Back from the state hospital network, which is tendering for treatment chairs for its TMS clinics (magnetic pulses to the head, some thirty sessions per patient). They want a chair with powered height, seat tilt, backrest and leg rest, and a graduated head support, so that any nurse can put head and coil back where they were last time. The coil hangs from their own console; the chair carries only the guide that shows its place. We would build 200 a year.

What they need:
- Patients up to 150 kg, who get on from either side.
- 1,500 N near the seat's front edge, 1,500 N stepping on the base, 800 N on the calf part of the leg rest, 400 N on an armrest's tip, 250 N back against the head support. It must not tip.
- Seat down to 700 mm or lower, then up by at least 250 mm within 20 s.
- Seat tilt of 20°; backrest reclining 50° from square to the seat; leg rest from level to 45° down at any height.
- Eye line 600 to 780 mm above the seat. Coil guide swinging 75° to the patient's left and 40° to the right, coil angle 15° each way, all readable to 5 mm and 5°.
- At most 1,000 mm wide, 1,050 by 750 mm on the floor, 85 kg.
- 120 V hospital outlet (NEMA 5-15), 220 W, IEC 60601-1.
- It moves only while a key is held, and stops if it closes on a foot or hand.
- Control electronics reachable with the chair stuck at its lowest.
- Wiped with disinfectant between patients; drinks get spilled.

We make welded and upholstered medical furniture. Tooling that needs thousands of parts is out, and there is one welding bay and two fitters.

# The design

**A low seat that still tilts**

The patient weighs 1,470 N. I estimate that everything the lift carries adds about 64 kg, so the lift raises 2,100 N. The load is rarely central: people sit on the front edge, and those who get on from the side sit on the side edge first.

My first thought is a bought telescopic column. With 280 mm of stroke it closes to about 400 mm. Even sunk into the base, 30 mm off the floor, and with 283 on top for tilt gear, seat frame and cushion, it puts the lowest seat at 713 mm, over the 700 allowed. So I fold the lift forward instead. A pair of 480 mm arms runs back from a tower near the base's front, with a lower link 115 below to keep the seat level. Swinging from level to 35.7° gives 480 × sin 35.7° = 280 mm, and the seat runs from 619 to 899 mm. The price is that the seat also moves 90 mm forward, so the nurse sets the height before the coil.

The lift actuator pushes from the base on the arms. Its lever falls from 165 mm at the bottom to 120 at the top, where it needs 2,100 × 480 × cos 35.7° / 120 = 6,800 N. I take a 10,000 N unit at 5 mm/s. It uses 90 mm of stroke, so the full rise takes 18 s.

The arm tubes are 50 × 30 × 2.5 in S355, 150 mm apart. With the patient sitting 250 mm off centre, the near tube carries about 3,500 N at its rear pivot. Over the 194 mm to the actuator's cross tube that makes 680 N m and about 150 MPa. This case sets the section; a central patient gives only 45 MPa.

**Three more axes in the same space**

Tilt turns on two pivots under the seat. A patient on the front edge is 467 mm ahead of them and the actuator's shortest lever is 99 mm: 1,470 × 467 / 99 = 6,900 N for the patient alone, from an 8,000 N unit. I still have to add the seat and leg rest to that.

The back actuator lies inside the backrest and pushes down on the seat frame, which leaves the space under the seat to tilt. Nearly flat, 800 N of trunk at 350 mm and 24 kg of backrest, head support and armrests at 300 ask 5,500 N on a 64 mm lever; the unit gives 8,000. The leg actuator hides in the leg rest. The 800 N at 310 mm from the knee, with the leg rest's own weight, asks 4,800 N on 55 mm. On the foot cushion the same 800 N asks about 6,600 N, too much for a 6,000 N unit, so I fit 8,000 N here too.

All four are bought 24 V self-locking units, so nothing sinks when the power fails. The fourteen main pivots share one design: a 16 mm pin in two dry PTFE-lined bushes. At 5,500 N, my estimate for the worst of them, the pressure is 5,500 / (2 × 12 × 16) = 14 MPa, so ball bearings would add only parts. Shims take up the scatter of the welded frames.

The armrests have to fold for side boarding and stay level with the seat as the back reclines. Each sits on a 20 mm shaft in the backrest's side, with a crank and link to the seat frame, and folds 100°, past upright, to rest on its stop. The 400 N at the tip puts 196 N m into the shaft, about 190 MPa of shear at its 8 mm cross holes, so the shaft is 42CrMo4.

**Standing still**

A plain rectangular base would catch the nurse's feet. I use a narrow tongue at each end and two pairs of wings between them, 1,040 × 638 mm over the covers, on eight levelling feet. The foremost stand at 1,008 mm, under the rails' ends. On a nose 120 mm shorter, a patient of more than about 90 kg who sits on the foot cushion would tip the raised chair: 150 kg would put 610 N m against roughly 370 from the chair's own weight. As it is, the load hangs 293 mm beyond the feet: 1,470 × 0.293 = 430 N m, against roughly 370 + 950 × 0.12 = 480. That is tight, and it is why I don't lighten the base.

The rails are 40 × 40 × 3 tube. The covers are 3 mm ABS and would sag underfoot, so folded 2 mm steel treads with three ribs lie under each wing, and two plain ones between the rails under each tongue.

**Putting the head back where it was**

The head post is a solid 40 × 15 stainless blade. At full height the 250 N acts 372 mm above its upper guide: 93 N m, or 70 MPa through the stop groove. A 20 mm round bar would see 118 MPa and need a key against turning. A screw at the socket's mouth takes out the play. A bar welded on top gives 90 mm fore and aft, and a dial moves the eye line 50 mm on a lead screw.

The guide arm pivots at the eye line, 90° left and 45° right. Five disc springs hold it by friction, at roughly 1.4 N m against 0.5 N m of its own weight. Scales are ticked every 5 mm, 2.5° on the swing and 5° on the coil angle.

**Two hundred a year**

Frames are sawn tube and laser-cut plate, with slots and holes cut before welding and pivots reamed in line after it. The large plastic covers are vacuum formed, most of them with 3° draft, because injection moulds would never earn their keep. Small shaped pieces such as the head housing and pendant are printed in nylon powder. The head unit's precise parts are milled, mostly from aluminium. The four body cushions are 12 mm plywood, moulded foam and coated fabric. Whether one welding bay and two fitters manage 200 chairs isn't shown: the hours have to be added up.

**What closes on a foot**

The lowered seat stops with 48 mm between pedestal and base. Eleven rubber switching edges line the main places that close: link tubes, arm cover, pedestal, carrier, back shell and leg cover. They sit in one circuit that cuts the closing relay of every axis without the controller. The gap between seat bowl and arm cover closes to about 48 mm, less than the 100 that a hand needs, and has no edge yet: it must get one. The main relay conducts only while a pendant key is held.

The supply and board sit in a lidded tray between the rails. The leads for tilt, back and leg leave through grommets, climb the tower, cross the lift arm's axis, run in clips under the arm and go up through one hole in the cradle, crossing each hinge at its axis or in a loop.

**Building and opening it**

The fitters start with the base and electrics, then pin the linkage, bolt on the cradle, and pin seat, leg and back frames. Each axis is run before the cushions and the back shell go on. The head unit is built on the bench and slides on near the end. The rear base cover rises 28 mm and comes off backward with the lift right down, so board and fuse can be reached.

**Check against the brief**

- Met by calculation: lowest seat 619 mm, rise 280 mm in 18 s; tilt 25°; recline 60°; eye line 568 to 808 mm; guide 90° and 45°; coil angle 20° each way; about 900 mm wide; 1,045 × 647 mm on the floor, screw caps included; boarding from both sides; access to the electronics.
- Leg rest: met, with 46° at any height. With the lift low it stops there, about 120 mm above the nose, as 54° would leave a foot only about 55 mm. The full 80° is released only with the lift arm above 23°, or it would reach the base.
- Patient and seat, calf, armrest, head and step loads: to be tested; the lift, back and leg units hold by the sums above, the tilt unit isn't shown to yet, and the stresses stay below yield (150 of 355 MPa, 70 of about 200, in shear 190 of about 430). A patient of more than about 90 kg on the foot cushion: missed, as the drives are too weak for it. Tipping: missed on a slope; with 150 kg on the foot cushion and the lift up, the sum above leaves only about 50 N m on a level floor. On the 5° slope of IEC 60601-1 the load's height takes 1,470 × 0.9 × sin 5° = 115 N m, so there it would tip: the lift must stay lower with the leg rest up, or the base needs ballast.
- Mass: missed. My sum is about 98 kg against 85, and 13 kg less would use up the tipping reserve. I have to ask the hospitals whether they can take that, and a few kilograms more for the stronger drives below.
- Outlet: met, with a NEMA 5-15 plug on the cord. Power: the lift motor takes 24 × 7.5 = 180 W, which leaves 40 W for losses; to be tested.
- Repeatability to 5 mm and 5°, held-key control, switching edges, IEC 60601-1, disinfectant and spills: to be tested. Stopping on a hand: missed until the gap under the seat bowl has its edge.

Some weak spots stay open. At 619 mm the seat is too high for a level transfer from a wheelchair. The pivots have no seals against spills, and must get them unless a soak test shows no rust. A tall man sitting bolt upright may have his eyes above the range. The hospitals must say whether both heights will do. The head unit's steel rods and screws are near a pulsed coil, so their heating needs a trial; if they get hot, they must be non-metallic.

One thing must change first: a patient of more than about 90 kg who sits on the foot cushion overloads the tilt unit, and 150 kg there asks 11,800 N of the 8,000 N leg actuator and, for the patient alone, 13,400 N of the 8,000 N tilt unit. Before release both drives need stronger units or longer levers. I have to work out which of the two fits under the seat and inside the leg rest, and what the pins, tabs and power supply then have to take. The model doesn't have this yet.

design.py (build123d, millimetres) builds the pieces and their assembly, and ends with product, the parts list, where each made piece names the folder of its shop programs. Part 1 of 5:

FILE: design.py
"""TMS treatment chair: cantilever lift, seat tilt, backrest, leg rest and a graduated head support."""

import collections
import functools
import math

from build123d import *


# Stock tube: width, height, wall
RAIL_TUBE = (40, 40, 3)
FOOT_TUBE = (60, 25, 2.5)
BEAM_TUBE = (50, 30, 2.5)
LINK_TUBE = (40, 30, 2)
FRAME_TUBE = (30, 30, 2)
SOCKET_TUBE = (50, 30, 2.5)
INLET_TUBE = (60, 40, 2)
PLATE, TAB, END_PLATE, NUT_PLATE, SHEET = 6, 8, 5, 10, 1.5  # pivot plates, actuator tabs, plates tapped M5 and M10, steel covers
WALL, DRAFT, RIM_GAP = 3, 3, 0.4  # vacuum-formed covers
BOARD, VINYL = 12, 1  # upholstery
CLEAR = {3: 3.4, 4: 4.5, 5: 5.5, 6: 6.6, 8: 9, 10: 11}  # ISO 273 clearance holes
PITCH = {3: 0.5, 4: 0.7, 5: 0.8, 6: 1, 8: 1.25, 10: 1.5}
INSERT_LENGTH = {4: 6, 5: 8, 6: 12}
WOOD_PILOT, VENT, CLINCH_HOLE, RIVET_HOLE, RIVET_HEAD = 3, 4, 6.4, 7, 1
HEAD_HOLE = 12  # in a tube's far wall, so that the screw clamps the near wall alone
DOWEL_PRESS = 0.02  # a dowel's seat is reamed so much under
RIVET_NUT = (6.9, 13, 5.5)  # M5: body, length, thread
CLIPS, CLIP_RUN, CLIP_ARC = {8: 12.5, 10: 13}, {8: 4.6, 10: 5.3}, {8: 280, 10: 285}  # P-clips: from the bundle to the screw; the liner's flat and arc
CLIP_SECTION, CLIP_LEGS = (12, 0.8, 1.5), 1.8  # band's width and thickness, liner
CLIP_BAND = sum(CLIP_SECTION[1:])

# Main pivots: a pin in two PTFE-lined bushes, in a boss that is welded through a tube
PIN, PIN_FIT, PIN_PRESS, BOSS_D, BOSS_LENGTH, BOSS_HOLE, SIDE_PLAY = 16, 0.04, 0.04, 24.8, 36, 25, 0.3
BUSHES = {16: (18, 12, 24, 1), 20: (23, 16.5, 30, 1.5)}  # ISO 3547: outside, length, flange, wall
CIRCLIPS = {10: (9.6, 1, 1.8, 3.3), 12: (11.5, 1, 1.8, 3.3), 16: (15.2, 1, 2.2, 3.7), 20: (19, 1.2, 2.6, 4)}  # DIN 471: groove, thickness, width, lugs
PIVOT_SHIM = (22, 1.2)  # DIN 988: outside, thickness; packs of 0 to 2.5 take up the scatter of the welded frames
PIVOT_GAP, PIN_SPARE = PIVOT_SHIM[1] + SIDE_PLAY, 1.5  # between flange and plate; between the stack and its circlip
PIVOT_HALF = BOSS_LENGTH / 2 + BUSHES[PIN][3] + PIVOT_GAP
PIVOT_GRIP = PLATE + 2 * PIVOT_HALF - PIVOT_GAP + PIN_SPARE
PIVOT_HOLE, PIVOT_R = 16, 22
PIN_HEAD, PIN_END = 3, 2.5

# Linear actuators: three small ones with slotted eyes on tabs, and the lift's large one with solid eyes in forks
EYE_PIN, EYE_HOLE, EYE, EYE_SLOT, TAB_R = 10, 10, 28, 17, 13
LIFT_PIN, LIFT_EYE, FORK_HALF, FORK_R = 12, 32, 17, 16
Drive = collections.namedtuple("Drive", "pin eye rod tube motor motor_length gear_low gear_high rod_free")
SMALL_DRIVE, LIFT_DRIVE = Drive(EYE_PIN, EYE, 25, 38, 46, 92, 22, 67, 50), Drive(LIFT_PIN, LIFT_EYE, 30, 50, 60, 115, 20, 75, 25)

# Base
BASE_TOP, SKIRT_LOW = 100, 40
BASE_PLAN = [(155, 0), (155, 212), (319, 212), (319, 455), (185, 455), (185, 594), (319, 594), (319, 814), (155, 814), (155, 1022)]  # right half, at the skirt's edge
BASE_NOSE, BASE_BOW = 1040, 490  # the bowed front: its tip, its radius
BASE_WINDOW = (252, 816)  # width, front end
BASE_SEAM = 497  # the cover parts here, and each half comes off with the linkage in place
SKIRT_CUT = (438, 71)  # from here forward the rear cover's skirt ends so high that the cover clears the treads when raised 28, under a lift that is right down
RAIL_X, RAIL_END, RAIL_RAKE = 104, 1015, 10
RAIL_Z = BASE_TOP - WALL - RAIL_TUBE[1] / 2
CROSS_Z = RAIL_Z - RAIL_TUBE[1] / 2 - FOOT_TUBE[1] / 2
CROSS_Y, TAIL_Y, TAIL_HALF = (262, 775), 40, 143
FOOT_LEAD = 12  # a foot stands so far off its tube's middle, toward the base's end
NOSE_FOOT_Y = 1008  # under the rails' ends: by calculation the chair stands in any pose with 1470 N on the foot cushion's middle or 800 N on the backrest
FOOT_X, TAIL_FOOT_X, FOOT_HIGH, FOOT_NUT, FOOT_BOSS_D = 284, 125, 24, 5, 19.8
FOOT_BOSS_LENGTH = CROSS_Z + FOOT_TUBE[1] / 2 - FOOT_TUBE[2] - FOOT_HIGH - FOOT_NUT
TAIL_SCREW_X, TAIL_SCREW_Z, WING_SCREW_Z = 100, 66, 68
TREAD, TREAD_T, TREAD_Y = (184, 182), 2, (338, 704)  # steel under each wing's deck, for a step of 1500 N at 2.5 times safety: width, reach from the rail
TREAD_RIBS = (-15, 48)  # from a tread's middle, away from the wing tube; a third rib closes its outer end
TAIL_TREAD, TAIL_TREAD_Y = (90, 16), (75, 165, 875, 965)  # width, depth; two lie under the tail and two under the nose
TOWER_FOOT = (34, (652, 815))  # a thick plate that takes a tower plate's load out to the rail's side walls: width, ends
TOWER_PIVOT, PIVOT_SPACING = (740, 285), 115  # upper arm's pivot; the lower link's lies below it
HUMP_R, HUMP_HALF, HUMP_REAR, HUMP_LEAN, HUMP_WINDOW = 50, 137, 540, 10, (232, 758)  # window: width, end
TOWER_BRIDGE = (105, 90)  # along the hump's front slope: its middle below the crest, its height
HUMP_SCREW_X, TOWER_CLIP = 60, (30, 20)  # the clips' screws: from the middle, below the bridge's middle

# Electrics in the base; the board with its fuse lies at the rear, where a hand reaches it under the lowered lift
TRAY_Y, TRAY_FLOOR, TRAY_TOP, TRAY_T = (300, 712), 30, 82, 1.5
TRAY_SCREW_Y, TRAY_SCREW_Z, TRAY_GAP = (445, 597), 69, 4  # between the wings, where a driver reaches; spacers of 3, 4 or 5 fill the gap to the rails
TRAY_HALF = RAIL_X - RAIL_TUBE[0] / 2 - TRAY_GAP
LID_T, LID_SKIRT, LID_PLAY, LID_EAVES, LID_REAR, LID_SCREWS = 1, 8, 0.8, 6, 20, [(x, 70) for x in (45, -45)]
LEAD_WAY, LEAD_GROMMET = (52, 64), (22, 26, 30)  # in the tray's front wall: x, z; bore, hole, flange
INLET_Y, INLET_BOX, INLET_T, INLET_CUT = 535, 50, 2, (47.5, 27.5)  # IEC 60320 C14 with switch and fuses, between the right wings
INLET_NOTCH, CONDUIT, CONDUIT_Z = (567, 94), (12, 9), 69  # in the front cover's skirt: end, top; the sleeve through the rail: outside, bore
SUPPLY_Y, SUPPLY_SIZE, SUPPLY_HOLES = 570, (115, 215, 30), (50, 150)
CONTROL_Y, CONTROL_SIZE, CONTROL_HOLES, STANDOFF, PCB = 364, (146, 112), (136, 102), 8, 1.6
EARTH_AT, TOWER_EARTH, ARM_EARTH_Y, WEB_EARTH_X = (-30, 440), (5, -160), -160, -30
SOCKETS = {"Lift": (52.5, 45, 3), "Tilt": (17.5, 45, 3), "Back": (-17.5, 45, 3), "Leg": (-52.5, 45, 3),
           "Supply": (-54, -45, 2), "Pendant": (52, -46, 4), "Edge": (64, -14, 1)}  # on the board: x, y, pairs of poles
SOCKET_PITCH, SOCKET_HIGH, PLUG_HIGH = 4.2, 12.8, 24  # Mini-Fit

# Lift
ARM_LENGTH, ARM_X, ARM_OVER = 480, 75, 20
ARM_POSE, ARM_RANGE = 6, (0, 35.7)  # degrees above level: a stroke of 280, which ends with the pedestal's safety edges 48 above the base
ARM_CROSS_Y, LINK_CROSS_Y, ARM_SCREW_Y = (-286, -420), -400, (-90, -370)
LIFT_FOOT, LIFT_TIP = (730, 106), (ARM_CROSS_Y[0], -45)  # actuator pins on base and arm
ARM_COVER_HALF, ARM_COVER_Y, ARM_COVER_DEEP = 112, (-405, 12), 95
HOOD_R, HOOD_FRONT, HOOD_SCREWS = HUMP_R - WALL - 4, 24, [(x, -3) for x in (40, -40)]  # turns inside the hump, 4 from its edge
# Safety edges, in the covers' colours, lie on what closes on a foot or a finger as the lift sinks, the back reclines or the leg rest folds
EDGE, SLIM_EDGE, SHELL_EDGE, EDGE_LEG = (12, 10), (7, 8), (5, 6), (2, 14)  # width, height; the leg that sticks inside a cover
LINK_EDGE_Y, ARM_EDGE_Y, PEDESTAL_EDGE, CARRIER_EDGE = (-496, -220), (-385, -40), 260, 230
CHEEK_EDGE_ARC, SHELL_EDGE_ARC, LEG_EDGE_X, LEG_EDGE_ARC = 75, 36, 110, 9  # degrees along the pedestal's sides, the shell's foot and the leg cover's keel
PLATE_X = ARM_X + PIVOT_HALF

# Carrier and cradle, from the upper arm's rear pivot
CARRIER_TOP, CARRIER_HALF, CARRIER_Y, CARRIER_WINDOW = 41, CARRIER_EDGE / 2, (-70, 82), (40, (0, 58))
PEDESTAL_HALF, PEDESTAL_REAR, PEDESTAL_FRONT, PEDESTAL_LOW = 135, -90, 85, -137 + EDGE[1]  # its safety edge makes up the height
PEDESTAL_TOP = CARRIER_TOP + NUT_PLATE + SHEET
PEDESTAL_ROUND = (-25, 88)  # a side's lower edge curves up from here: y, radius
CORD_SOCKET, CORD_SOCKET_D, CORD_SOCKET_HOLE, CORD_THREAD = (-70, -20), 16, 16.4, 12  # in the pedestal's left side, for the pendant: M12 x 1, IEC 61076-2-101
CRADLE_TOP = PEDESTAL_TOP + TAB
CRADLE_R, CRADLE_Y, CRADLE_BOLTS, CABLE_HOLE = 109, 20, [(x, y) for y in (-32, 62) for x in (62, -62)], (-30, 38)
CRADLE_LUG = (10, 6)  # on the plate's rear edge: half width, reach
CRADLE_STAY, CARRIER_WEB, GROMMET = (-7, 96), (-46, 80), 35  # web: its front face, its height
TILT_PIVOT, TILT_FOOT = (47, 115), (167, 83)  # the actuator's lever is 99 or more
TILT_POSE, TILT_RANGE = 12, (0, 25)

# Seat, from the backrest's hinge
SEAT_PIVOT, KNEE, SEAT_X = (68, -137), 540, 155
SEAT_FRONT_BEAM, TILT_TIP, LEG_TIP, BACK_TIP = 430, (370, -27), (490, -57), (-60, -38)
SEAT_TOP = LINK_TUBE[0] / 2
SEAT_SCREW_Y, DRIVER_HOLE, SEAT_CLIP_X = (170, 375), 14, -35
HINGE_X = SEAT_X - PIVOT_HALF
FRAME_X = HINGE_X - PLATE - FRAME_TUBE[0] / 2
BOWL_RIM, BOWL_REAR_RIM, BOWL_FLANGE = 20, -9, (302, 75, 528)  # flange: half width, from, to
BOWL_ROWS = [(30, -98, 528, 290), (-10, -96, 523, 286), (-40, -88, 512, 278), (-70, -72, 488, 263), (-100, -49, 447, 240),
             (-125, -25, 404, 212), (-145, 1, 364, 181), (-162, 31, 324, 146), (-176, 66, 284, 106)]  # height, rear, front, half width
BOWL_OPENING, BOWL_ROD_SLOT = (230, -46, 266), (46, 430)
BOWL_THINNING, BOWL_ROOT_R = 0.25, 2  # of the wall below the rim, as the sheet is drawn; under the flange
BOWL_KNEE_NOTCH = (180, -32)  # half width, floor
BOWL_NOTCHES, BOWL_NOTCH_R = [(46, 50, -42), (170, 24, -45), (-170, 24, -45), (235, 18, -16), (-235, 18, -16)], 5  # middle, width, floor
BOWL_SCREWS = [(x, y) for x in (295, -295) for y in (110, 290, 470)]

# Backrest, from its hinge: y toward the patient, z along the back
BACK_RANGE, BACK_FACE, BACK_ACTUATOR_X, BACK_FOOT = 60, -20, 46, (-54, 292)
FRAME_Y = BACK_FACE - FRAME_TUBE[1] / 2
UPRIGHT_Z, BEAM_HALF = (25, 320), 255
BEAM_Z = UPRIGHT_Z[1] + BEAM_TUBE[0] / 2
BACK_SCREWS = [(FRAME_X, 170), (-FRAME_X, 170), (218, BEAM_Z), (-218, BEAM_Z)]
SHELL_LOW, SHELL_CROWN, SHELL_CROWN_Z, SHELL_ACROSS_R, SHELL_ALONG_R, SHELL_EDGE_R = 20 + SHELL_EDGE[1], -122, 200, 900, 4000, 11  # its safety edge makes up the height
SHELL_PLAN = (-40, 299, 279, 251, 521, 559, 32, 32)  # foot, half width there, half-way and at the shoulder, shoulder, crest, corner radii
DISH_Z, DISH_FLOOR, DISH_SIZE, DISH_BANK = 520, -89, (128, 292), (45, 38)
SHELL_SCREW, SHELL_SIDE_SCREW = (222, 499), (-34, 62)
HEIGHT_KNOB_Z, HEIGHT_KNOB_D, HEIGHT_KNOB_FACE = 493, 72, -136
LUMBAR_AT, LUMBAR_PLATE = (203, 245), (300, 130, 165)  # plate: width, height, middle
LUMBAR_SCREWS = [(x, LUMBAR_PLATE[2] - LUMBAR_PLATE[1] / 2 + 7) for x in (70, -70)]
EARS = 14  # screws beside a shell post

# Armrests, each for 750 N at its middle or 400 N at its tip
SHAFT_AT, SHAFT_D, CRANK = (-42, 292), 20, (-34, -27)
LINK_X, LINK_R, SHIM = 164.5, 11, 0.5
LINK_PIN, LINK_BUSH, CRANK_T = 12, 14, 10  # crank and lug are thick, as each holds its pin at one end
CRANK_X = LINK_X + PLATE + SHIM
SHAFT_BOSS_X, SHAFT_BOSS_D, SHAFT_BOSS_LENGTH, SHAFT_LUG_X = CRANK_X + CRANK_T + BUSHES[SHAFT_D][3], 30, 76, (190, 240)
SLEEVE_X = SHAFT_BOSS_X + SHAFT_BOSS_LENGTH + BUSHES[SHAFT_D][3] + 0.2
HUB_X, HUB_D, HUB_LENGTH, DOG_LENGTH, DOG_ANGLE, SLEEVE_D, CROSS_PIN, CROSS_PIN_X = 316, 32, 60, 18, 130, 29, 8, 268
CRANK_HUB, CRANK_PIN_X = 30, 160
SHAFT_X = (CRANK_X + CRANK_T - CRANK_HUB - 1, HUB_X + HUB_LENGTH + 4)
ARMREST_FOLD = 360 - 2 * DOG_ANGLE  # past upright, so that a folded armrest leans on its stop
ARMREST_OUTER = [(390, -32), (438, 200), (444, 520)]
ARMREST_INNER = [(310, -32), (329, 200), (344, 520)]
ARMREST_LOW, ARMREST_SEAM, ARMREST_TOP, ARMREST_PLATE = -20, 19, 38, 3
RIB_X, RIB_LENGTH, RIB_SCREW_Y = 362, 470, (70, 420)

# Leg rest, from the knee
LEG_POSE, LEG_RANGE = -45, (-80, 0)
ARM_CLEAR, LEG_CLEAR = 23, -46  # with the lift arm or the leg rest above its angle, the leg rest's safety edges stay about 40 from the hump and 225 from the floor
LEG_RAIL_Y, LEG_CROSS_Y, LEG_FOOT = (25, 470), (345, 435), (320, -45)
LEG_Z = SEAT_TOP - FRAME_TUBE[1] / 2
LEG_SCREW_Y, FOOT_SCREW_Y = (160, 310), (402, 448)
LEG_COVER, LEG_KEEL_R = (150, 105, 378, -104, 20), 1500  # half width, from, to, depth, flange
LEG_COVER_SCREWS = [(x, y) for x in (161, -161) for y in (140, 340)]

# Cushions: plan as for the shell, heights from the middle outward, radius of the lengthwise crown, edge radius, seams along and across
CUSHIONS = {
    "back": ((32, 313, 298, 275, 553, 606, 38, 60), (62, 68, 82, 76), 4000, 32, 105, (175, 300, 440)),
    "seat": ((68, 308, 308, 308, 535, 535, 36, 44), (62, 70, 92, 86), 2500, 32, 125, (270,)),
    "leg": ((24, 285, 278, 262, 368, 368, 38, 38), (68, 72, 80, 76), 2500, 30, 105, (140, 255)),
    "foot": ((374, 260, 255, 244, 478, 490, 32, 44), (66, 70, 76, 72), 1500, 28, 105, ()),
}

# Head post and clamp block, in the backrest's frame
POST, BAR, POST_LOW, BAR_TOP, BAR_END = (40, 15), (40, 10), 285, 586, -205  # cold-drawn flats, h11
POST_TRAVEL, BAR_TRAVEL, POST_STOP, SOCKET_TOP, LINER_LIP = 190, 90, (9, 510), 552, 3  # the eye line reaches 570 to 810 above the seat
POST_STOP_D, POST_GROOVE, POST_WAY, LINER_LOW = 6, (8, 3), (44, 18), 380  # the stop's groove: width, depth; way: the post's slot through the back beam
GIB_D, GIB_Z, KNOB_STUD = 8, 538, 56  # the gib screw is set to the post, which then has no play at the socket's mouth
BLOCK_Y, BLOCK_Z, BLOCK_HALF, BLOCK_TOP_HALF = (-92, -52), (558, 650), 29, 20
BAR_Z, BAR_LOW = BAR_TOP - BAR[1] / 2, BAR_TOP - BAR[1]
BAR_STOP_Y = (BLOCK_Y[0] - BAR_TRAVEL - 3.5, BLOCK_Y[1] + 3.5)

# Head unit, from the chassis' underside
HEAD_Z, CHASSIS_HIGH, CHASSIS_HALF, CHASSIS_NECK, CHASSIS_WING, PLATE_Y = 610, 25, 68, 30, -14, (12, 24)
HEAD_SCREW_Z, PLATE_SCREW_X, BLOCK_SCREW_X, HOUSING_SCREW_Y = 12, (-54, -41, 41, 54), (-11, 11), -1
BLOCK_SCREW_GRIP = 35
GUIDE_ROD_X, GUIDE_ROD_Y, GUIDE_ROD, LEAD_SCREW, JOURNAL = (-22, 22), -34, 8, 8, 5
EYE_TRAVEL, SLIDE_HIGH, SLIDE_Y, BRIDGE = 25, 30, (-44, -12), 10
OBLIQUE_Z = CHASSIS_HIGH + EYE_TRAVEL + SLIDE_HIGH / 2
BRIDGE_Z = OBLIQUE_Z + EYE_TRAVEL + SLIDE_HIGH / 2
DIAL_KNOB_Z, DIAL_KNOB = 149, (24, 12, 16)  # head, neck, height
HOUSING_HALF, HOUSING_Y, HOUSING_LOW, HOUSING_TOP, HOUSING_WALL = 73, (-51, -13), 26, 147, 2.5
HEAD_PLATE_R, HEAD_PLATE_TOP = 65, 190
SECTOR_R, SECTOR_T, SECTOR_SCREWS, OBLIQUE_STOP_R, FRICTION_WASHER = 62, 3, [(-22, -8), (22, -8)], 22, (26, 8.2, 3)
OBLIQUE_POSE, OBLIQUE_RANGE = -16, (-90, 45)
DIAL_R, DIAL_WIDE, DIAL_LAP, DIAL_SPAN, DIAL_FINGER = 67.5, 6, 8, 96, (12, 30)  # the graduated band round the sector; finger: height at its root, reach
TICK = (0.8, 0.5)  # printed ticks: width, depth
OBLIQUE_STOP, DISC_SPRINGS, DISC_HIGH, DISC_WELL = 6, 5, 1.05, (16.5, 4.25)  # springs in series, each pressed 0.2
OBLIQUE_Y, OBLIQUE_WIDE, OBLIQUE_END, GUIDE_R = (-6, 3), 18, 160, 180
SCALE_PLATE, SCALE_SCREW_Z, HOLDER_SCREW_Z = (40, 62, 138, 2), (92, 126), 149
GUIDE, GUIDE_WALL, GUIDE_FLOOR, HOLDER_Y, GUIDE_TRAVEL, GUIDE_CLAMP_Y, NOSE = (22, 30), 2, 5, (-28, 10), 150, -19, 6
GUIDE_Y = (HOLDER_Y[0] - GUIDE_TRAVEL, HOLDER_Y[1])
INDICATOR_POSE, INDICATOR_RANGE, INDICATOR_HALF, INDICATOR_HUB, INDICATOR_STOP_R, POINTER_X = 16, (-20, 20), 47, 9.4, 8.5, 23
POINTER, POINTER_SEAT, INDICATOR_LUG = (8, 34, 3.5), 6, 30  # pointer: diameter, length, radius at the tip; the stop lug's half angle

# Side pad
SIDE_AT, SIDE_ROD, SIDE_SPIGOT, SIDE_BLOCK_Y, SIDE_TRAVEL, SIDE_SWING = (44, 11), 12, 10, (24, 66), 80, (0, 90)
SIDE_LOCK_X, SIDE_NUT, SIDE_NUT_Y = 50, (24, 14), 52.5  # the lock stands beside the neck; its nut plate, and that plate's inner face
SIDE_ARM_X, SIDE_ARM, SIDE_ARM_LENGTH = 66, (14, 16), 195
CARRIAGE_Y, CARRIAGE_LENGTH, CARRIAGE_TRAVEL, CARRIAGE_WALL = 130, 30, 35, 4
PAD_Z, PAD_D, PAD_STEM, PAD_SPRING, PAD_TRAVEL = 30, 64, 8, (11, 0.8, 16, 22), 8  # spring: outside, wire, fitted, free

# Pendant, from the top of its back
PENDANT_AT, PENDANT_LEAN, PENDANT_SIZE, PENDANT_WALL = (-156, -108, 558), 7.5, (44, 175, 24), 2
PENDANT_SEAM, PENDANT_BOARD_Z, PENDANT_BOARD = 12, 10, (38, 150, -79)  # board: width, length, middle
KEYS = [(x, -21 - 18 * row) for row in range(6) for x in (-9, 9)]
KEY, SWITCH_HIGH, PENDANT_BEZEL = (11, 10), 5, (4, 0.4)  # bezel: width, height over the sunk face
PENDANT_SCREWS = [(x, y) for x in (-14, 14) for y in (-9, -127)]
CORD_D, CORD_HOLE, MAINS_CORD = 4, 7, 7
PLUG_AT, PLUG_WAY = (-91, -130, 536), (0.14, 0, -1)  # the stowed mains plug, in the backrest's frame


# ---------------------------------------------------------------- frames of the links

def at(point, x=0):
    return Pos(x, *point)


def turned(point, angle):
    a = math.radians(angle)
    return point[0] * math.cos(a) - point[1] * math.sin(a), point[0] * math.sin(a) + point[1] * math.cos(a)


def plus(a, b, times=1):
    return tuple(p + times * q for p, q in zip(a, b))


def world(frame, *point):
    return list((frame * Pos(*point)).position)


def way(frame, *vector):
    return list(Vector(world(frame, *vector)) - frame.position)


def facing(point, direction, x_dir=None):
    return Location(Plane(origin=point, x_dir=x_dir, z_dir=direction))


def upright(x):
    """A plate drawn in y and z, with its thickness from x on."""
    return Location(Plane.YZ.offset(x))


def both(x, thickness):
    return upright(x), upright(-x - thickness)


LOWER_PIVOT = (TOWER_PIVOT[0], TOWER_PIVOT[1] - PIVOT_SPACING)
ARM = at(TOWER_PIVOT) * Rot(-ARM_POSE, 0, 0)
LINK = at(LOWER_PIVOT) * Rot(-ARM_POSE, 0, 0)
CARRIER = Pos(world(ARM, 0, -ARM_LENGTH, 0))
SEAT = CARRIER * at(TILT_PIVOT) * Rot(TILT_POSE, 0, 0) * at(SEAT_PIVOT).inverse()
BACK = SEAT
LEG = SEAT * Pos(0, KNEE, 0) * Rot(LEG_POSE, 0, 0)
SHAFT = BACK * at(SHAFT_AT)
ARMREST_LINK = SEAT * at(CRANK) * Rot(math.degrees(math.atan2(SHAFT_AT[1], SHAFT_AT[0])), 0, 0)
HEAD = BACK * Pos(0, 0, HEAD_Z)
EYE_LINE = HEAD * Pos(0, 0, OBLIQUE_Z)
OBLIQUE = EYE_LINE * Rot(0, OBLIQUE_POSE, 0)
GUIDE_BAR = OBLIQUE * Pos(0, 0, GUIDE_R)
INDICATOR = GUIDE_BAR * Pos(0, GUIDE_Y[1] + NOSE, 0) * Rot(0, INDICATOR_POSE, 0)
SIDE = HEAD * at(SIDE_AT)
CARRIAGE = SIDE * Pos(SIDE_ARM_X + SIDE_ARM[0] / 2, CARRIAGE_Y, 0)
PAD_SEAT = SIDE_ARM[0] / 2 + CARRIAGE_WALL
PAD = CARRIAGE * facing((-PAD_SEAT - PAD_SPRING[2], 0, PAD_Z), (-1, 0, 0))
PENDANT = BACK * facing(PENDANT_AT, (0, -1, 0), (1, 0, 0)) * Rot(0, 0, PENDANT_LEAN)
BACK_CUSHION = BACK * facing((0, BACK_FACE, 0), (0, 1, 0), (-1, 0, 0))
SEAT_CUSHION = SEAT * Pos(0, 0, SEAT_TOP)
LEG_CUSHION = LEG * Pos(0, 0, SEAT_TOP)
HUMP_FRONT = at(TOWER_PIVOT) * Rot(HUMP_LEAN, 0, 0)  # y is square to the hump's front slope
SLOPE = math.tan(math.radians(DRAFT))

# Pin-to-pin length of each actuator at an angle of its axis, and that axis' range
SPAN_AT = {
    "Lift": lambda a: math.dist(LIFT_FOOT, plus(TOWER_PIVOT, turned(LIFT_TIP, -a))),
    "Tilt": lambda a: math.dist(TILT_FOOT, plus(TILT_PIVOT, turned(plus(TILT_TIP, SEAT_PIVOT, -1), a))),
    "Back": lambda a: math.dist(BACK_TIP, turned(BACK_FOOT, a)),
    "Leg": lambda a: math.dist(LEG_TIP, plus((KNEE, 0), turned(LEG_FOOT, a))),
}
RANGES = {"Lift": ARM_RANGE, "Tilt": TILT_RANGE, "Back": (0, BACK_RANGE), "Leg": LEG_RANGE}
SPANS = {name: sorted(map(SPAN_AT[name], ends)) for name, ends in RANGES.items()}
# Foot pin, tip pin, and whether the motor lies beside the tube along the pins
ACTUATORS = {
    "Lift": (Vector(0, *LIFT_FOOT), Vector(world(ARM, 0, *LIFT_TIP)), False),
    "Tilt": (Vector(world(CARRIER, 0, *TILT_FOOT)), Vector(world(SEAT, 0, *TILT_TIP)), False),
    "Back": (Vector(world(BACK, BACK_ACTUATOR_X, *BACK_FOOT)), Vector(world(SEAT, BACK_ACTUATOR_X, *BACK_TIP)), True),
    "Leg": (Vector(world(LEG, 0, *LEG_FOOT)), Vector(world(SEAT, 0, *LEG_TIP)), True),
}


def drive_size(name):
    return LIFT_DRIVE if name == "Lift" else SMALL_DRIVE


def closed_length(name):
    return math.floor(SPANS[name][0] - 0.3)


def stroke(name):
    return 5 * math.ceil((SPANS[name][1] - closed_length(name)) / 5)


def actuator_case(name):
    foot, tip, beside = ACTUATORS[name]
    along = (tip - foot).normalized()
    return facing(foot, along, (1, 0, 0) if beside else Vector(0, along.Z, -along.Y) * math.copysign(1, along.Y))


def actuator_rod(name):
    foot, tip, _ = ACTUATORS[name]
    return facing(tip, tip - foot, (1, 0, 0))


# Main pivots: frame of the axis, middle of the bosses, and the side on which the plates lie (1: outboard)
PIVOTS = {
    "arm": (ARM, ARM_X, 1),
    "carrier": (CARRIER, ARM_X, 1),
    "link": (LINK, ARM_X, 1),
    "link end": (CARRIER * Pos(0, 0, -PIVOT_SPACING), ARM_X, 1),
    "back": (SEAT, SEAT_X, -1),
    "knee": (LEG, SEAT_X, -1),
    "tilt": (CARRIER * at(TILT_PIVOT), ARM_X, 1),
}
PIVOT_PLACES = [frame * facing((s * x, 0, 0), (s * out, 0, 0), (0, 1, 0)) for frame, x, out in PIVOTS.values() for s in (1, -1)]


# ---------------------------------------------------------------- features that many pieces share

LOW = (Align.CENTER, Align.CENTER, Align.MIN)
HIGH = (Align.CENTER, Align.CENTER, Align.MAX)
X, Y, Z = Vector(1, 0, 0), Vector(0, 1, 0), Vector(0, 0, 1)


def block(x, y, z, mode=Mode.ADD):
    """A box between the given limits; a single number is a half width."""
    limits = [sorted(v) if isinstance(v, tuple) else (-v, v) for v in (x, y, z)]
    with Locations(tuple(low for low, _ in limits)):
        Box(*(high - low for low, high in limits), align=Align.MIN, mode=mode)


def stud(point, direction, d, length, mode=Mode.ADD):
    with Locations(facing(point, direction)):
        Cylinder(d / 2, length, align=LOW, mode=mode)


def bore(point, direction, d, depth):
    stud(point, direction, d, depth, Mode.SUBTRACT)


def blind_thread(point, direction, d, depth):
    """A tapped hole, drilled three pitches deeper."""
    bore(point, direction, d, depth)
    bore(point, direction, round(d - PITCH[d], 2), depth + 3 * PITCH[d])


def insert_hole(point, direction, d):
    bore(point, direction, d + 1, INSERT_LENGTH[d])
    bore(point, direction, d + 0.4, INSERT_LENGTH[d] + 3)


def tube(section, plane, start, end):
    """Stock box section; its width lies along the plane's x."""
    width, height, wall = section
    with BuildPart() as length:
        with BuildSketch(plane.offset(start)):
            RectangleRounded(width, height, 2 * wall)
            RectangleRounded(width - 2 * wall, height - 2 * wall, wall, mode=Mode.SUBTRACT)
        extrude(amount=end - start)
    return length.part


def belt(*wheels):
    """The outline of a belt laid anticlockwise round (x, y, radius): 0 is a corner, a negative radius a hollow."""
    wheels = [(Vector(w[0], w[1]), w[2] if len(w) > 2 else 0) for w in wheels]
    normals = []
    for (a, ra), (b, rb) in zip(wheels, wheels[1:] + wheels[:1]):
        normals.append(math.atan2((b - a).Y, (b - a).X) - math.acos((ra - rb) / (b - a).length))
    edges = []
    for k, (centre, r) in enumerate(wheels):
        on = lambda angle, c=centre, radius=r: c + Vector(math.cos(angle), math.sin(angle)) * radius
        if r:
            sweep_angle = (normals[k] - normals[k - 1]) % math.tau - math.tau * (r < 0)
            edges.append(Edge.make_three_point_arc(on(normals[k - 1]), on(normals[k - 1] + sweep_angle / 2), on(normals[k])))
        edges.append(Edge.make_line(on(normals[k]), on(normals[k], *wheels[(k + 1) % len(wheels)])))
    return Face(Wire(edges))


def plate(outline, thickness, holes=()):
    """A flat piece from its outline and (x, y, diameter) of its holes."""
    with BuildPart() as flat:
        with BuildSketch():
            add(outline)
            for x, y, d in holes:
                with Locations((x, y)):
                    Circle(d / 2, mode=Mode.SUBTRACT)
        extrude(amount=thickness, dir=Z)
    return flat.part


def panel(x, y, r=2):
    x, y = [v if isinstance(v, tuple) else (-v, v) for v in (x, y)]
    return belt((x[0] + r, y[0] + r, r), (x[1] - r, y[0] + r, r), (x[1] - r, y[1] - r, r), (x[0] + r, y[1] - r, r))


def spun(*profile):
    """A round piece about z from (radius, z)."""
    with BuildPart() as round_piece:
        with BuildSketch(Plane.XZ):
            Polygon(*profile, align=None)
        revolve(axis=Axis.Z)
    return round_piece.part


def ring(outside, inside, length, inner=0.5, outer=0.5):
    """A sleeve from z = 0 with its ends broken."""
    r, b = outside / 2, inside / 2
    return spun((b + inner, 0), (r - outer, 0), (r, outer), (r, length - outer), (r - outer, length), (b + inner, length), (b, length - inner), (b, inner))


def arc_slot(radius, width, start, end):
    """A slot about the origin, between two angles from +y toward +x."""
    with BuildSketch() as slot:
        SlotArc(Edge.make_three_point_arc(*(turned((0, radius), -a) for a in (start, (start + end) / 2, end))), width)
    return slot.sketch


def shield(plan, inset=0):
    """Outline of a cushion or shell: straight foot, bowed sides, arched head, round corners."""
    foot, foot_half, mid_half, top_half, shoulder, crest, foot_r, top_r = plan
    side = [(foot_half, foot), (mid_half, (foot + shoulder) / 2), (top_half, shoulder)]
    left = [(-x, y) for x, y in side]
    with BuildSketch() as outline:
        with BuildLine():
            Line(left[0], side[0])
            for a, b, c in (side, (side[2], (0, crest), left[2]), left):
                if abs((b[0] - a[0]) * (c[1] - a[1]) - (b[1] - a[1]) * (c[0] - a[0])) < 1:
                    Line(a, c)
                else:
                    ThreePointArc(a, b, c)
        make_face()
        fillet(outline.vertices().group_by(Axis.Y)[-1], top_r)
        fillet(outline.vertices().group_by(Axis.Y)[0], foot_r)
        if inset:
            offset(amount=-inset)
    return outline.sketch


def spot(solid, start, direction):
    """Where a line from inside leaves the solid, with z along the outward normal."""
    point, normal = max(solid.find_intersection_points(Axis(start, direction)), key=lambda hit: hit[0].dot(Vector(direction)))
    return Plane(point, z_dir=normal)


# ---------------------------------------------------------------- standard parts

PAN_HEADS = {2.9: (5.5, 2.4), 3: (5.6, 2.4), 4: (8, 3.1), 4.2: (8, 3.5), 5: (9.5, 3.7)}
CAP_HEADS = {4: (7, 4, 3), 5: (8.5, 5, 4), 6: (10, 6, 5)}
BUTTON_HEADS = {4: (7.6, 2.2, 2.5), 5: (9.5, 2.75, 3), 6: (10.5, 3.3, 4)}
SHOULDER_HEADS = {5: (9, 4, 2.5, 4, 6), 8: (13, 5.5, 4, 6, 11)}  # head, height, key, thread, thread length


def shank(d, length, point=0.12):
    return [(0, -length), (d / 2 - point * d, -length), (d / 2, point * d - length), (d / 2, 0)]


def socket(key, top, depth):
    with BuildPart() as hexagon:
        with BuildSketch(Plane.XY.offset(top)):
            RegularPolygon(key / 2, 6, major_radius=False)
        extrude(amount=-depth)
    return hexagon.part


def pan_screw(d, length, tapping=False):
    head, high = PAN_HEADS[d]
    stem = [(0, -length), (0.1 * d, -length), (d / 2, 0.8 * d - length), (d / 2, 0)] if tapping else shank(d, length)
    with BuildPart() as screw:
        add(spun(*stem, (head / 2, 0), (head / 2, 0.5 * high), (0.3 * head, high), (0, high)))
        with Locations((0, 0, high)):
            Box(0.5 * head, 0.1 * head, high, mode=Mode.SUBTRACT)
            Box(0.1 * head, 0.5 * head, high, mode=Mode.SUBTRACT)
    return screw.part


def cap_screw(d, length):
    head, high, key = CAP_HEADS[d]
    with BuildPart() as screw:
        add(spun(*shank(d, length), (head / 2, 0), (head / 2, 0.9 * high), (0.45 * head, high), (0, high)))
        add(socket(key, high, 0.55 * high), mode=Mode.SUBTRACT)
    return screw.part


def button_screw(d, length):
    head, high, key = BUTTON_HEADS[d]
    with BuildPart() as screw:
        add(spun(*shank(d, length), (head / 2, 0), (head / 2, 0.15 * high), (0.42 * head, 0.55 * high), (0.25 * head, high), (0, high)))
        add(socket(key, high, 0.6 * high), mode=Mode.SUBTRACT)
    return screw.part


def shoulder_screw(d, length):
    head, high, key, thread, reach = SHOULDER_HEADS[d]
    r = d / 2 - 0.015
    with BuildPart() as screw:
        add(spun(*shank(thread, length + reach)[:3], (thread / 2, -length), (r, -length), (r, 0), (head / 2, 0), (head / 2, high), (0, high)))
        add(socket(key, high, 0.55 * high), mode=Mode.SUBTRACT)
    return screw.part


def make_dial_set_screw():
    with BuildPart() as screw:
        add(spun(*shank(3, 4), (0, 0)))
        add(socket(1.5, 0, 1.6), mode=Mode.SUBTRACT)
    return screw.part


def make_cradle_bolt():
    with BuildPart() as bolt:
        add(spun(*shank(10, 25), (0, 0)))
        add(socket(16, 6.4, 6.4))
    return bolt.part


def make_foot_nut():
    with BuildPart() as nut:
        add(socket(16, FOOT_NUT, FOOT_NUT))
        bore((0, 0, 0), Z, 10, FOOT_NUT)
    return nut.part


def washer(inside, outside, thickness):
    return spun((inside / 2, 0), (outside / 2, 0), (outside / 2, thickness), (inside / 2, thickness))


def dowel(d, length):
    c = d / 10
    return spun((0, 0), (d / 2 - c, 0), (d / 2, c), (d / 2, length - c), (d / 2 - c, length), (0, length))


def insert(d):
    return spun((d / 2, 0), (d / 2, -INSERT_LENGTH[d]), (d / 2 + 0.5, -INSERT_LENGTH[d]), (d / 2 + 0.5, 0))


def flanged_bush(d):
    outside, length, flange, wall = BUSHES[d]
    return spun((d / 2, wall - length), (outside / 2 - 0.2, wall - length), (outside / 2, wall - length + 0.6), (outside / 2, 0),
                (flange / 2, 0), (flange / 2, wall), (d / 2 + 0.5, wall), (d / 2, wall - 0.5))


def circlip(d):
    groove, thickness, width, lug = CIRCLIPS[d]
    with BuildPart() as clip:
        with BuildSketch():
            with Locations((0, 0.2 * width)):
                Circle(groove / 2 + 0.8 * width)
            with Locations((0, -0.3 * groove)):
                Rectangle(2.8 * lug, groove, align=(Align.CENTER, Align.MAX))
            Circle(groove / 2 + lug, mode=Mode.INTERSECT)
            Circle(groove / 2, mode=Mode.SUBTRACT)
            Rectangle(0.85 * lug, groove, align=(Align.CENTER, Align.MAX), mode=Mode.SUBTRACT)
            with Locations(*[(s * 0.9 * lug, -groove / 2 - 0.35 * lug) for s in (1, -1)]):
                Circle(0.22 * lug, mode=Mode.SUBTRACT)
        extrude(amount=thickness)
    return clip.part


def make_tee_nut():
    with BuildPart() as nut:
        add(spun((3, -10.7), (4, -10.7), (4, 0), (9.5, 0), (9.5, 1.3), (3, 1.3)))  # prongs left off
    return nut.part


def make_clinch_nut():
    return spun((2.5, -0.9), (CLINCH_HOLE / 2, -0.9), (CLINCH_HOLE / 2, 0), (4.35, 0), (4.35, 2), (2.5, 2))


def make_rivet_nut():
    """As sold; the collar that setting folds behind the wall is left off"""
    body, length, threaded = RIVET_NUT
    with BuildPart() as nut:
        Cylinder(5, RIVET_HEAD, align=LOW)
        Cylinder(body / 2, length - RIVET_HEAD, align=HIGH)
        chamfer(nut.faces().sort_by(Axis.Z)[0].edges(), 0.4)
        with Locations((0, 0, (RIVET_HEAD - length) / 2 - 0.3)):
            with PolarLocations(body / 2, 24):  # straight knurl
                Box(0.3, 0.06 * body, length - RIVET_HEAD - 0.6, mode=Mode.SUBTRACT)
        bore((0, 0, -length), Z, 5, 2 * length)
        bore((0, 0, RIVET_HEAD - length + threaded), Z, 5.6, length)  # the neck that folds
    return nut.part


def clip_band(d):
    """A P-clip's steel: the bundle runs along y above the origin, and the screw stands at +x."""
    width, t, liner = CLIP_SECTION
    r, bend, end = d / 2 + liner + t / 2, 1.5 + t / 2, CLIPS[d] + width / 2
    middle, upper = r + t / 2, CLIP_LEGS - t / 2
    fall = math.degrees(math.asin((middle - upper - bend) / (r + bend)))
    knee = turned((r + bend, 0), fall)[0]
    with BuildPart() as band:
        with BuildLine(Plane.XZ) as path:
            Line((end, t / 2), (0, t / 2))
            CenterArc((0, middle), r, -90, -270 - fall)
            CenterArc((knee, upper + bend), bend, 180 - fall, 90 + fall)
            Line((knee, upper), (end, upper))
        with BuildSketch(Plane((end, 0, t / 2), Y, -X)):
            Rectangle(width, t)
        sweep(path=path.line)
        bore((CLIPS[d], 0, 0), Z, 5.3, 5)
        fillet(band.edges().filter_by(Axis.Z).group_by(Axis.X)[-1], 0.4 * width)
    return band.part


def clip_liner(d):
    """The rubber channel that grips the band's edges."""
    width, t, liner = CLIP_SECTION
    with BuildPart() as rubber:
        with BuildSketch(Plane.YZ) as section:
            with Locations((0, (t + liner - 0.8) / 2)):
                Rectangle(width + 2.4, t + liner + 0.8)
            with Locations((0, t / 2)):
                Rectangle(width + 0.1, t + 0.1, mode=Mode.SUBTRACT)
            with Locations((0, -0.5)):
                Rectangle(width - 4, 1.2, mode=Mode.SUBTRACT)
        extrude(amount=CLIP_RUN[d])
        revolve(section.sketch, axis=Axis((0, 0, d / 2 + CLIP_BAND), Y), revolution_arc=CLIP_ARC[d])
        split(bisect_by=Plane.XY)
    return rubber.part


def make_cable_grommet():
    """A snap bushing: four fingers, whose barbs catch under the plate."""
    r, under = GROMMET / 2, -TAB - 0.2
    with BuildPart() as bushing:
        add(spun((15.8, -15), (r - 0.7, -15), (r + 0.9, under), (r - 0.3, under), (r - 0.3, 0), (r + 3, 0), (r + 3, 2.5), (16.8, 2.5), (15.8, 1.5)))
        with PolarLocations(r, 4, 45):
            with Locations((0, 0, -1)):
                Box(8, 4, 14, align=HIGH, mode=Mode.SUBTRACT)
    return bushing.part


def tube_plug(section):
    width, height, wall = section
    with BuildPart() as plug:
        with BuildSketch():
            RectangleRounded(width, height, 2 * wall)
        extrude(amount=1)
        with BuildSketch():
            RectangleRounded(width - 2 * wall + 0.08, height - 2 * wall + 0.08, wall + 0.04)
            RectangleRounded(width - 2 * wall - 3, height - 2 * wall - 3, 1, mode=Mode.SUBTRACT)
        extrude(amount=-6)
    return plug.part


def make_levelling_foot():
    with BuildPart() as foot:
        add(spun((0, 0), (21, 0), (21, 4), (19, 7), (11, 12), (4, 13), (4, 18), (5, 18), (5, FOOT_HIGH + 27), (4.1, FOOT_HIGH + 28), (0, FOOT_HIGH + 28)))
        add(socket(13, FOOT_HIGH, 6))
    return foot.part


def screw_cap(head, high):
    """A plastic dome that is pushed over a screw's head, and stops just short of the cover."""
    with BuildPart() as cap:
        stud((0, 0, 0.3), Z, head + 4, high + 1.7)
        fillet(cap.edges().sort_by(Axis.Z)[-1], high)
        bore((0, 0, 0), Z, head, high)
    return cap.part


def make_bolt_cap():
    with BuildPart() as cap:
        Cylinder(12, 20, align=LOW)
        fillet(cap.edges().sort_by(Axis.Z)[-1], 10)
        add(socket(15.94, 8, 8), mode=Mode.SUBTRACT)
    return cap.part


def thumb_screw(length):
    with BuildPart() as screw:
        add(spun(*shank(4, length), (7.5, 0), (8, 0.5), (8, 3), (7.5, 3.5), (0, 3.5)))
        with PolarLocations(8, 24):
            Box(0.7, 0.7, 8, rotation=(0, 0, 45), mode=Mode.SUBTRACT)
    return screw.part


def make_height_knob():
    """Its origin is the stud's tip."""
    face = FRAME_Y - POST[1] / 2 - HEIGHT_KNOB_FACE
    with BuildPart() as knob:
        with Locations((0, 0, face)):
            Cylinder(HEIGHT_KNOB_D / 2, 22, align=HIGH)
        fillet(knob.edges().filter_by(GeomType.CIRCLE), 5)
        add(spun((0, 0), (4, 0), (5, 1), (5, KNOB_STUD), (13, KNOB_STUD), (15, face - 30), (24, face - 22), (0, face - 22)))
    return knob.part


def make_gib_screw():
    """Its origin is the brass tip."""
    r = GIB_D / 2
    with BuildPart() as screw:
        add(spun((0, 0), (r - 1.25, 0), (r - 1.25, 1.5), (r, 2.5), (r, 19.5), (r - 0.5, 20), (0, 20)))
        add(socket(4, 20, 5), mode=Mode.SUBTRACT)
    return screw.part


def make_lobed_knob():
    """Its origin is the stud's tip."""
    with BuildPart() as knob:
        with BuildSketch(Plane.XY.offset(20)) as grip:
            Circle(23.5)
            with PolarLocations(30, 5):
                Circle(11.5, mode=Mode.SUBTRACT)
            fillet(grip.vertices(), 4)
        extrude(amount=13)
        fillet(knob.edges().group_by(Axis.Z)[-1], 2.5)
        add(spun((0, 0), (2.4, 0), (3, 0.6), (3, 12), (8, 12), (10, 20), (0, 20)))
    return knob.part


def eye_cuts(size, along, side):
    """Pin hole and tab slot of an actuator's eye; side: the way along z in which the actuator lies."""
    bore(along * -size.eye, along, size.pin + 0.2, 2 * size.eye)
    if size is SMALL_DRIVE:
        gap = TAB / 2 + 0.2
        block(gap if along.X else EYE, EYE if along.X else gap, (side * EYE_SLOT, -side * EYE), Mode.SUBTRACT)


def make_actuator_case(name):
    """Rear eye, worm gearbox, motor and outer tube; the origin is the rear pin."""
    size, along = drive_size(name), X if ACTUATORS[name][2] else Y
    top, motor = closed_length(name) - size.rod_free, (-size.motor, 0, size.gear_high)
    with BuildPart() as case:
        with BuildSketch(Plane.XY.offset(size.gear_low)):
            with Locations((-size.motor / 2, 0)):
                SlotCenterToCenter(size.motor, size.motor + 6)
        extrude(amount=size.gear_high - size.gear_low)
        chamfer(case.edges().group_by(Axis.Z)[0] + case.edges().group_by(Axis.Z)[-1], 2)
        block(size.eye / 2, size.eye / 2, (0, size.gear_low))
        stud(along * (-size.eye / 2), along, size.eye, size.eye)
        eye_cuts(size, along, 1)
        stud(motor, Z, size.motor, size.motor_length - 10)
        stud(motor, Z, size.motor - 8, size.motor_length)  # brush cap
        stud((0, 0, size.gear_high), Z, size.tube, top - size.gear_high)
        stud((0, 0, top), -Z, size.tube + 3, 14)  # wiper
        bore((0, 0, top), -Z, size.rod + 0.2, top - size.gear_high + 2)
    return case.part


def make_actuator_rod(name):
    """The origin is the front pin."""
    size = drive_size(name)
    with BuildPart() as rod:
        stud((0, 0, 0), -Z, size.rod, closed_length(name) - size.gear_high)
        block(size.eye / 2, size.eye / 2, (-size.gear_low - 2, 0))
        stud(X * (-size.eye / 2), X, size.eye, size.eye)
        eye_cuts(size, X, -1)
    return rod.part


def make_power_supply():
    width, length, high = SUPPLY_SIZE
    with BuildPart() as supply:
        block(width / 2, (17 - length / 2, length / 2), (0, high))
        block(width / 2, length / 2, (0, 1.5))
        block(44, (2 - length / 2, 17 - length / 2), (0, 17))  # terminal strip
        for k in range(10):
            block((k * 9.5 - 43.5, k * 9.5 - 42), (2 - length / 2, 17 - length / 2), (0, 25))
        with Locations((0, -30, high)):
            with GridLocations(0, 12, 1, 8):
                Box(90, 4, 2, mode=Mode.SUBTRACT)  # vents
        bore((0, 62, high), -Z, 58, 1)  # fan
        with GridLocations(*SUPPLY_HOLES, 2, 2):
            Cylinder(2, 5, align=LOW, mode=Mode.SUBTRACT)
    return supply.part


INLET_TABS = [(14, -7), (14, 7), (-15, 0)]  # live, neutral, earth


def make_mains_inlet():
    width, high = INLET_CUT
    with BuildPart() as inlet:
        block(width / 2 + 1.5, high / 2 + 1.5, (0, 3))
        block(width / 2 - 0.2, high / 2 - 0.2, (-24, 0))
        block((-21.3, -4.7), 12.3, (-13.5, 3), Mode.SUBTRACT)
        block((-2, 6), 12, (1.5, 3), Mode.SUBTRACT)  # fuse drawer
        block((10, 20), 8, (3, 7))  # rocker
        for x, y in INLET_TABS:
            block((x - 3.15, x + 3.15), (y - 0.4, y + 0.4), (-32, -24))
        with BuildSketch(Plane.YZ):
            for s in (1, -1):
                Polygon((s * (high / 2 - 0.5), -INLET_T - 0.1), (s * (high / 2 + 0.7), -INLET_T - 0.1), (s * (high / 2 - 0.5), -INLET_T - 7), align=None)
        extrude(amount=4, both=True)  # snaps
    return inlet.part


def make_mains_conduit():
    """From the inlet's box through the rail into the tray; its collar lies on z = 0."""
    (outside, inside), length = CONDUIT, RAIL_TUBE[0] + TRAY_GAP + TRAY_T + 2
    r = (outside + PIN_PRESS) / 2
    return spun((inside / 2, -length), (r - 0.5, -length), (r, 0.5 - length), (r, 0), (r + 1.5, 0), (r + 1.5, 1.5), (inside / 2, 1.5))


def make_lead_grommet():
    """Its groove runs from z = 0 down through the tray's wall."""
    inside, hole, flange = (d / 2 for d in LEAD_GROMMET)
    return spun((inside, -TRAY_T - 2), (flange, -TRAY_T - 2), (flange, -TRAY_T), (hole, -TRAY_T), (hole, 0), (flange, 0), (flange, 2), (inside, 2))


def edge_section(size, wall=0):
    """A hollow rubber strip with two contacts inside; it hangs under y = 0. On the rim of a wall it lies flush with the outside, at -x, and has a leg inside."""
    width, high = size
    with BuildSketch() as section:
        add(belt((0, width / 2 - high, width / 2), (width / 2, 0), (-width / 2, 0)))
        if wall:
            with Locations((wall - width / 2, 0)):
                Rectangle(*EDGE_LEG, align=Align.MIN)
    return section.sketch


def safety_edge(length, size=EDGE, wall=0):
    """It runs along x and hangs under z = 0."""
    with BuildPart() as strip:
        extrude(Plane.YZ * edge_section(size, wall), length / 2, both=True)
    return strip.part


def cheek_edge(side):
    """As it lies along the lower edge of a pedestal's side."""
    (y, r), x = PEDESTAL_ROUND, side * (PEDESTAL_HALF - EDGE[0] / 2)
    section = Plane((x, y, PEDESTAL_LOW), X * -side, Y * side) * edge_section(EDGE, SHEET)
    with BuildPart() as strip:
        extrude(section, y - PEDESTAL_REAR - EDGE[0] - 1, -Y)
        revolve(section, axis=Axis((0, y, PEDESTAL_LOW + r), X), revolution_arc=CHEEK_EDGE_ARC)
    return strip.part


def make_shell_safety_edge():
    """As it lies along the foot of the back shell."""
    with BuildPart() as strip:
        revolve(shell_edge_place(-SHELL_EDGE_ARC / 2) * Plane.YZ.location * edge_section(SHELL_EDGE, WALL), axis=SHELL_AXIS, revolution_arc=SHELL_EDGE_ARC)
    return strip.part


def make_leg_safety_edge():
    """As it lies along the leg cover's keel, from the open end."""
    with BuildPart() as strip:
        revolve(Plane.XZ * edge_section(SLIM_EDGE), axis=Axis((0, 0, LEG_KEEL_R), X), revolution_arc=LEG_EDGE_ARC)
    return strip.part


def make_cord_socket():
    """It goes in from behind; the cover's outside lies on z = 0."""
    r = CORD_SOCKET_D / 2
    with BuildPart() as body:
        add(spun((0, -14), (6.5, -14), (6.5, -SHEET), (r, -SHEET), (r, 4.5), (r - 0.5, 5), (0, 5)))
        add(socket(19, -SHEET, 4))
        bore((0, 0, 5), -Z, CORD_THREAD, 9)
    return body.part


def make_cord_socket_nut():
    with BuildPart() as nut:
        add(socket(19, 3, 3))
        bore((0, 0, 0), Z, CORD_SOCKET_D, 3)
    return nut.part


def make_cord_plug():
    """Drawn like its socket; the cord leaves along x."""
    with BuildPart() as plug:
        add(spun((0, -3), (CORD_THREAD / 2, -3), (CORD_THREAD / 2, 5), (7.5, 5), (7.5, 14), (6, 14), (6, 25), (4, 27), (0, 27)))
        stud((0, 0, 21), X, 10, 26)
    return plug.part

def make_side_lock_knob():
    """Its origin is the stud's tip."""
    with BuildPart() as knob:
        with BuildSketch(Plane.XY.offset(26)) as grip:
            Circle(12.5)
            with PolarLocations(15.5, 5):
                Circle(5.5, mode=Mode.SUBTRACT)
            fillet(grip.vertices(), 2)
        extrude(amount=8)
        add(spun((0, 0), (2, 0), (2.5, 0.5), (2.5, 20), (6, 20), (6, 26), (0, 26)))
    return knob.part


def make_board_socket(poles):
    with BuildPart() as header:
        block(poles * SOCKET_PITCH / 2 + 0.6, 4.8, (0, SOCKET_HIGH))
        block(poles * SOCKET_PITCH / 2 - 0.3, 3.9, (3, SOCKET_HIGH), Mode.SUBTRACT)
        block(1.7, (-6.2, -4.8), (SOCKET_HIGH - 4, SOCKET_HIGH - 1))  # catch
    return header.part


def make_lead_plug(poles):
    with BuildPart() as plug:
        block(poles * SOCKET_PITCH / 2 - 0.35, 3.85, (3, SOCKET_HIGH))
        block(poles * SOCKET_PITCH / 2 + 0.6, 4.8, (SOCKET_HIGH, PLUG_HIGH))
        block(2.5, (-7.5, -4.8), (SOCKET_HIGH + 3, SOCKET_HIGH + 5))
        block(2.5, (-7.5, -6.3), (SOCKET_HIGH - 6, PLUG_HIGH - 2))  # latch
        with BuildSketch(Plane.YZ):
            Polygon((-6.3, SOCKET_HIGH - 6), (-5.7, SOCKET_HIGH - 4.1), (-6.3, SOCKET_HIGH - 4.1), align=None)
        extrude(amount=1.7, both=True)  # barb
    return plug.part


def make_cord_connector():
    with BuildPart() as connector:
        block((-21.32, -4.68), 12.32, (-13.5, 3))
        block((-23, -3), 14, (3, 28))
        stud((-13, 0, 28), Z, 12, 14)
    return connector.part


def make_mains_plug():
    """NEMA 5-15P; the origin is where the cord enters."""
    with BuildPart() as plug:
        add(spun((0, 0), (6, 0), (8, 22), (14, 26), (14, 42), (12, 46), (15, 52), (15, 68), (0, 68)))
        for x in (-6.35, 6.35):
            block((x - 0.76, x + 0.76), (2, 8.4), (68, 85.5))
        stud((0, -6.7, 68), Z, 4.75, 20.6)
        bore((0, 0, 0), Z, MAINS_CORD, 45)
    return plug.part


def make_cord_sleeve():
    return spun((CORD_D / 2, -2), (5, -2), (5, 0), (CORD_HOLE / 2, 0), (CORD_HOLE / 2, PENDANT_WALL), (5, PENDANT_WALL), (4, 30), (CORD_D / 2, 30))


def make_lumbar_plate():
    """An arched spring plate, which a Bowden cable draws fuller."""
    width, high, middle = LUMBAR_PLATE
    with BuildPart() as arch:
        with BuildSketch(Plane.YZ):
            with BuildLine():
                ThreePointArc((15 - high / 2, 0), (0, 8), (high / 2 - 15, 0))
                Polyline((high / 2 - 15, 0), (high / 2, 0), (high / 2, 2), (high / 2 - 15, 2))
                ThreePointArc((high / 2 - 15, 2), (0, 10), (15 - high / 2, 2))
                Polyline((15 - high / 2, 2), (-high / 2, 2), (-high / 2, 0), (15 - high / 2, 0))
            make_face()
        extrude(amount=width / 2, both=True)
        for x, y in LUMBAR_SCREWS:
            bore((x, y - middle, 0), Z, CLEAR[4], 2)
    return arch.part


def make_lumbar_adjuster():
    with BuildPart() as adjuster:
        add(plate(belt((-22, 0, 7), (0, -4, 12), (22, 0, 7), (0, 4, 12)), 3, [(s * 22, 0, CLEAR[4]) for s in (1, -1)]))
        stud((0, 0, 0), Z, 30, 40)
        bore((0, 0, 40), -Z, 8.1, 30)
    return adjuster.part


def make_lumbar_spindle():
    return spun((0, 10), (4, 10), (4, 40), (6, 40), (6, 60), (4, 60), (4, 84.5), (3.5, 85), (0, 85))


def make_lumbar_knob():
    with BuildPart() as knob:
        with BuildSketch(Plane.XY.offset(96)):
            add(belt((0, 0, 11), (14, -8, 8)))
        extrude(amount=24)
        fillet(knob.edges().group_by(Axis.Z)[-1], 3)
        add(spun((4, 60), (9, 60), (9, 96), (0, 96), (0, 86), (4, 86)))
    return knob.part


def make_disc_spring():
    return spun((4.1, DISC_HIGH - 0.9), (8, 0), (8, 0.9), (4.1, DISC_HIGH))


def make_earth_terminal():
    with BuildPart() as terminal:
        add(plate(belt((0, 0, 4), (8, 0, 2)), 0.75, [(0, 0, 5.3)]))
        stud((7, 0, 2.2), X, 4.3, 10)
    return terminal.part


# ---------------------------------------------------------------- pivots

def clip_pin_profile(d, grip, seat=0):
    """Head above z = 0, then the seat that is pressed into its plate, the shank, the circlip's groove and a lead-in."""
    groove, thickness = CIRCLIPS[d][:2]
    r, head, start = (d - PIN_FIT) / 2, d / 2 + 3, grip + 0.1
    stop = start + thickness + 0.1
    end, tight = stop + PIN_END, (d + PIN_PRESS) / 2
    neck = [(r, 0.2 - seat), (tight, 0.6 - seat), (tight, 0)] if seat else [(r, 0)]
    return [(0, -end), (r - 0.6, -end), (r, 0.6 - end), (r, -stop), (groove / 2, -stop), (groove / 2, -start), (r, -start), *neck,
            (head, 0), (head, PIN_HEAD - 0.5), (head - 0.5, PIN_HEAD), (0, PIN_HEAD)]


PINS = {"pivot": (PIN, PIVOT_GRIP, PLATE), "tilt": (PIN, PIVOT_GRIP), "eye": (EYE_PIN, EYE), "lift": (LIFT_PIN, 2 * (FORK_HALF + PLATE) + PIN_SPARE, PLATE),
        "link": (LINK_PIN, CRANK_T + SHIM + PLATE, CRANK_T)}


def make_pivot_pin():
    return spun(*clip_pin_profile(*PINS["pivot"]))


def make_tilt_pin():
    """A slip fit: it goes in by hand from between the seat posts, where no press reaches."""
    return spun(*clip_pin_profile(*PINS["tilt"]))


def make_eye_pin():
    return spun(*clip_pin_profile(*PINS["eye"]))


def make_lift_pin():
    """Its seat is drawn into one tab with a screw clamp across the fork, so that only the actuator's bushed eye turns on it."""
    return spun(*clip_pin_profile(*PINS["lift"]))


def make_link_pin():
    return spun(*clip_pin_profile(*PINS["link"]))


def make_pivot_boss():
    return ring(BOSS_D, BUSHES[PIN][0], BOSS_LENGTH, 0.8)


def cross_tube(section, half):
    """A tube along x that is welded between two others, with a vent."""
    with BuildPart() as cross:
        add(tube(section, Plane.YZ, -half, half))
        bore((-half + 25, 0, -section[1] / 2), Z, VENT, section[2])
    return cross.part


def screw_way(middle, direction, d):
    """From a tube's middle: a clearance hole in one wall, and a hole for the screw's head in the other."""
    bore(middle, direction, CLEAR[d], BEAM_TUBE[0])
    bore(middle, -direction, HEAD_HOLE, BEAM_TUBE[0])


# ---------------------------------------------------------------- base

def skirt_face(y, z):
    """The place on the inside of the tongue's rear skirt (y: None) or of a wing's right end."""
    inset = WALL + (z - SKIRT_LOW) * SLOPE
    if y is None:
        return Pos(0, inset, z) * Rot(-DRAFT, 0, 0) * facing((0, 0, 0), -Y, X)
    return Pos(BASE_PLAN[2][0] - inset, y, z) * Rot(0, -DRAFT, 0) * facing((0, 0, 0), X, Y)


TAIL_FACE = skirt_face(None, TAIL_SCREW_Z)
TAIL_PLACES = [Pos(x, 0, 0) * TAIL_FACE for x in (TAIL_SCREW_X, -TAIL_SCREW_X)]
WING_PLACES = [Pos(0, y, 0) * Rot(0, 0, a) * skirt_face(0, WING_SCREW_Z) for y in CROSS_Y for a in (0, 180)]
RAIL_START = WALL + (RAIL_Z - SKIRT_LOW) * SLOPE + END_PLATE / math.cos(math.radians(DRAFT))
CROSS_HALF = BASE_PLAN[2][0] - WALL - (CROSS_Z - SKIRT_LOW) * SLOPE - END_PLATE / math.cos(math.radians(DRAFT))
RAIL_SIDE, DECK = RAIL_X + RAIL_TUBE[0] / 2, BASE_TOP - WALL
# Each foot, with the height of its boss's lower end
FEET = [(side * x, y, FOOT_HIGH + FOOT_NUT) for x, y in ((FOOT_X, CROSS_Y[0] - FOOT_LEAD), (FOOT_X, CROSS_Y[1] + FOOT_LEAD), (TAIL_FOOT_X, TAIL_Y - FOOT_LEAD)) for side in (1, -1)] + [
    (side * RAIL_X, NOSE_FOOT_Y, DECK - RAIL_TUBE[1] - FOOT_BOSS_LENGTH) for side in (1, -1)]
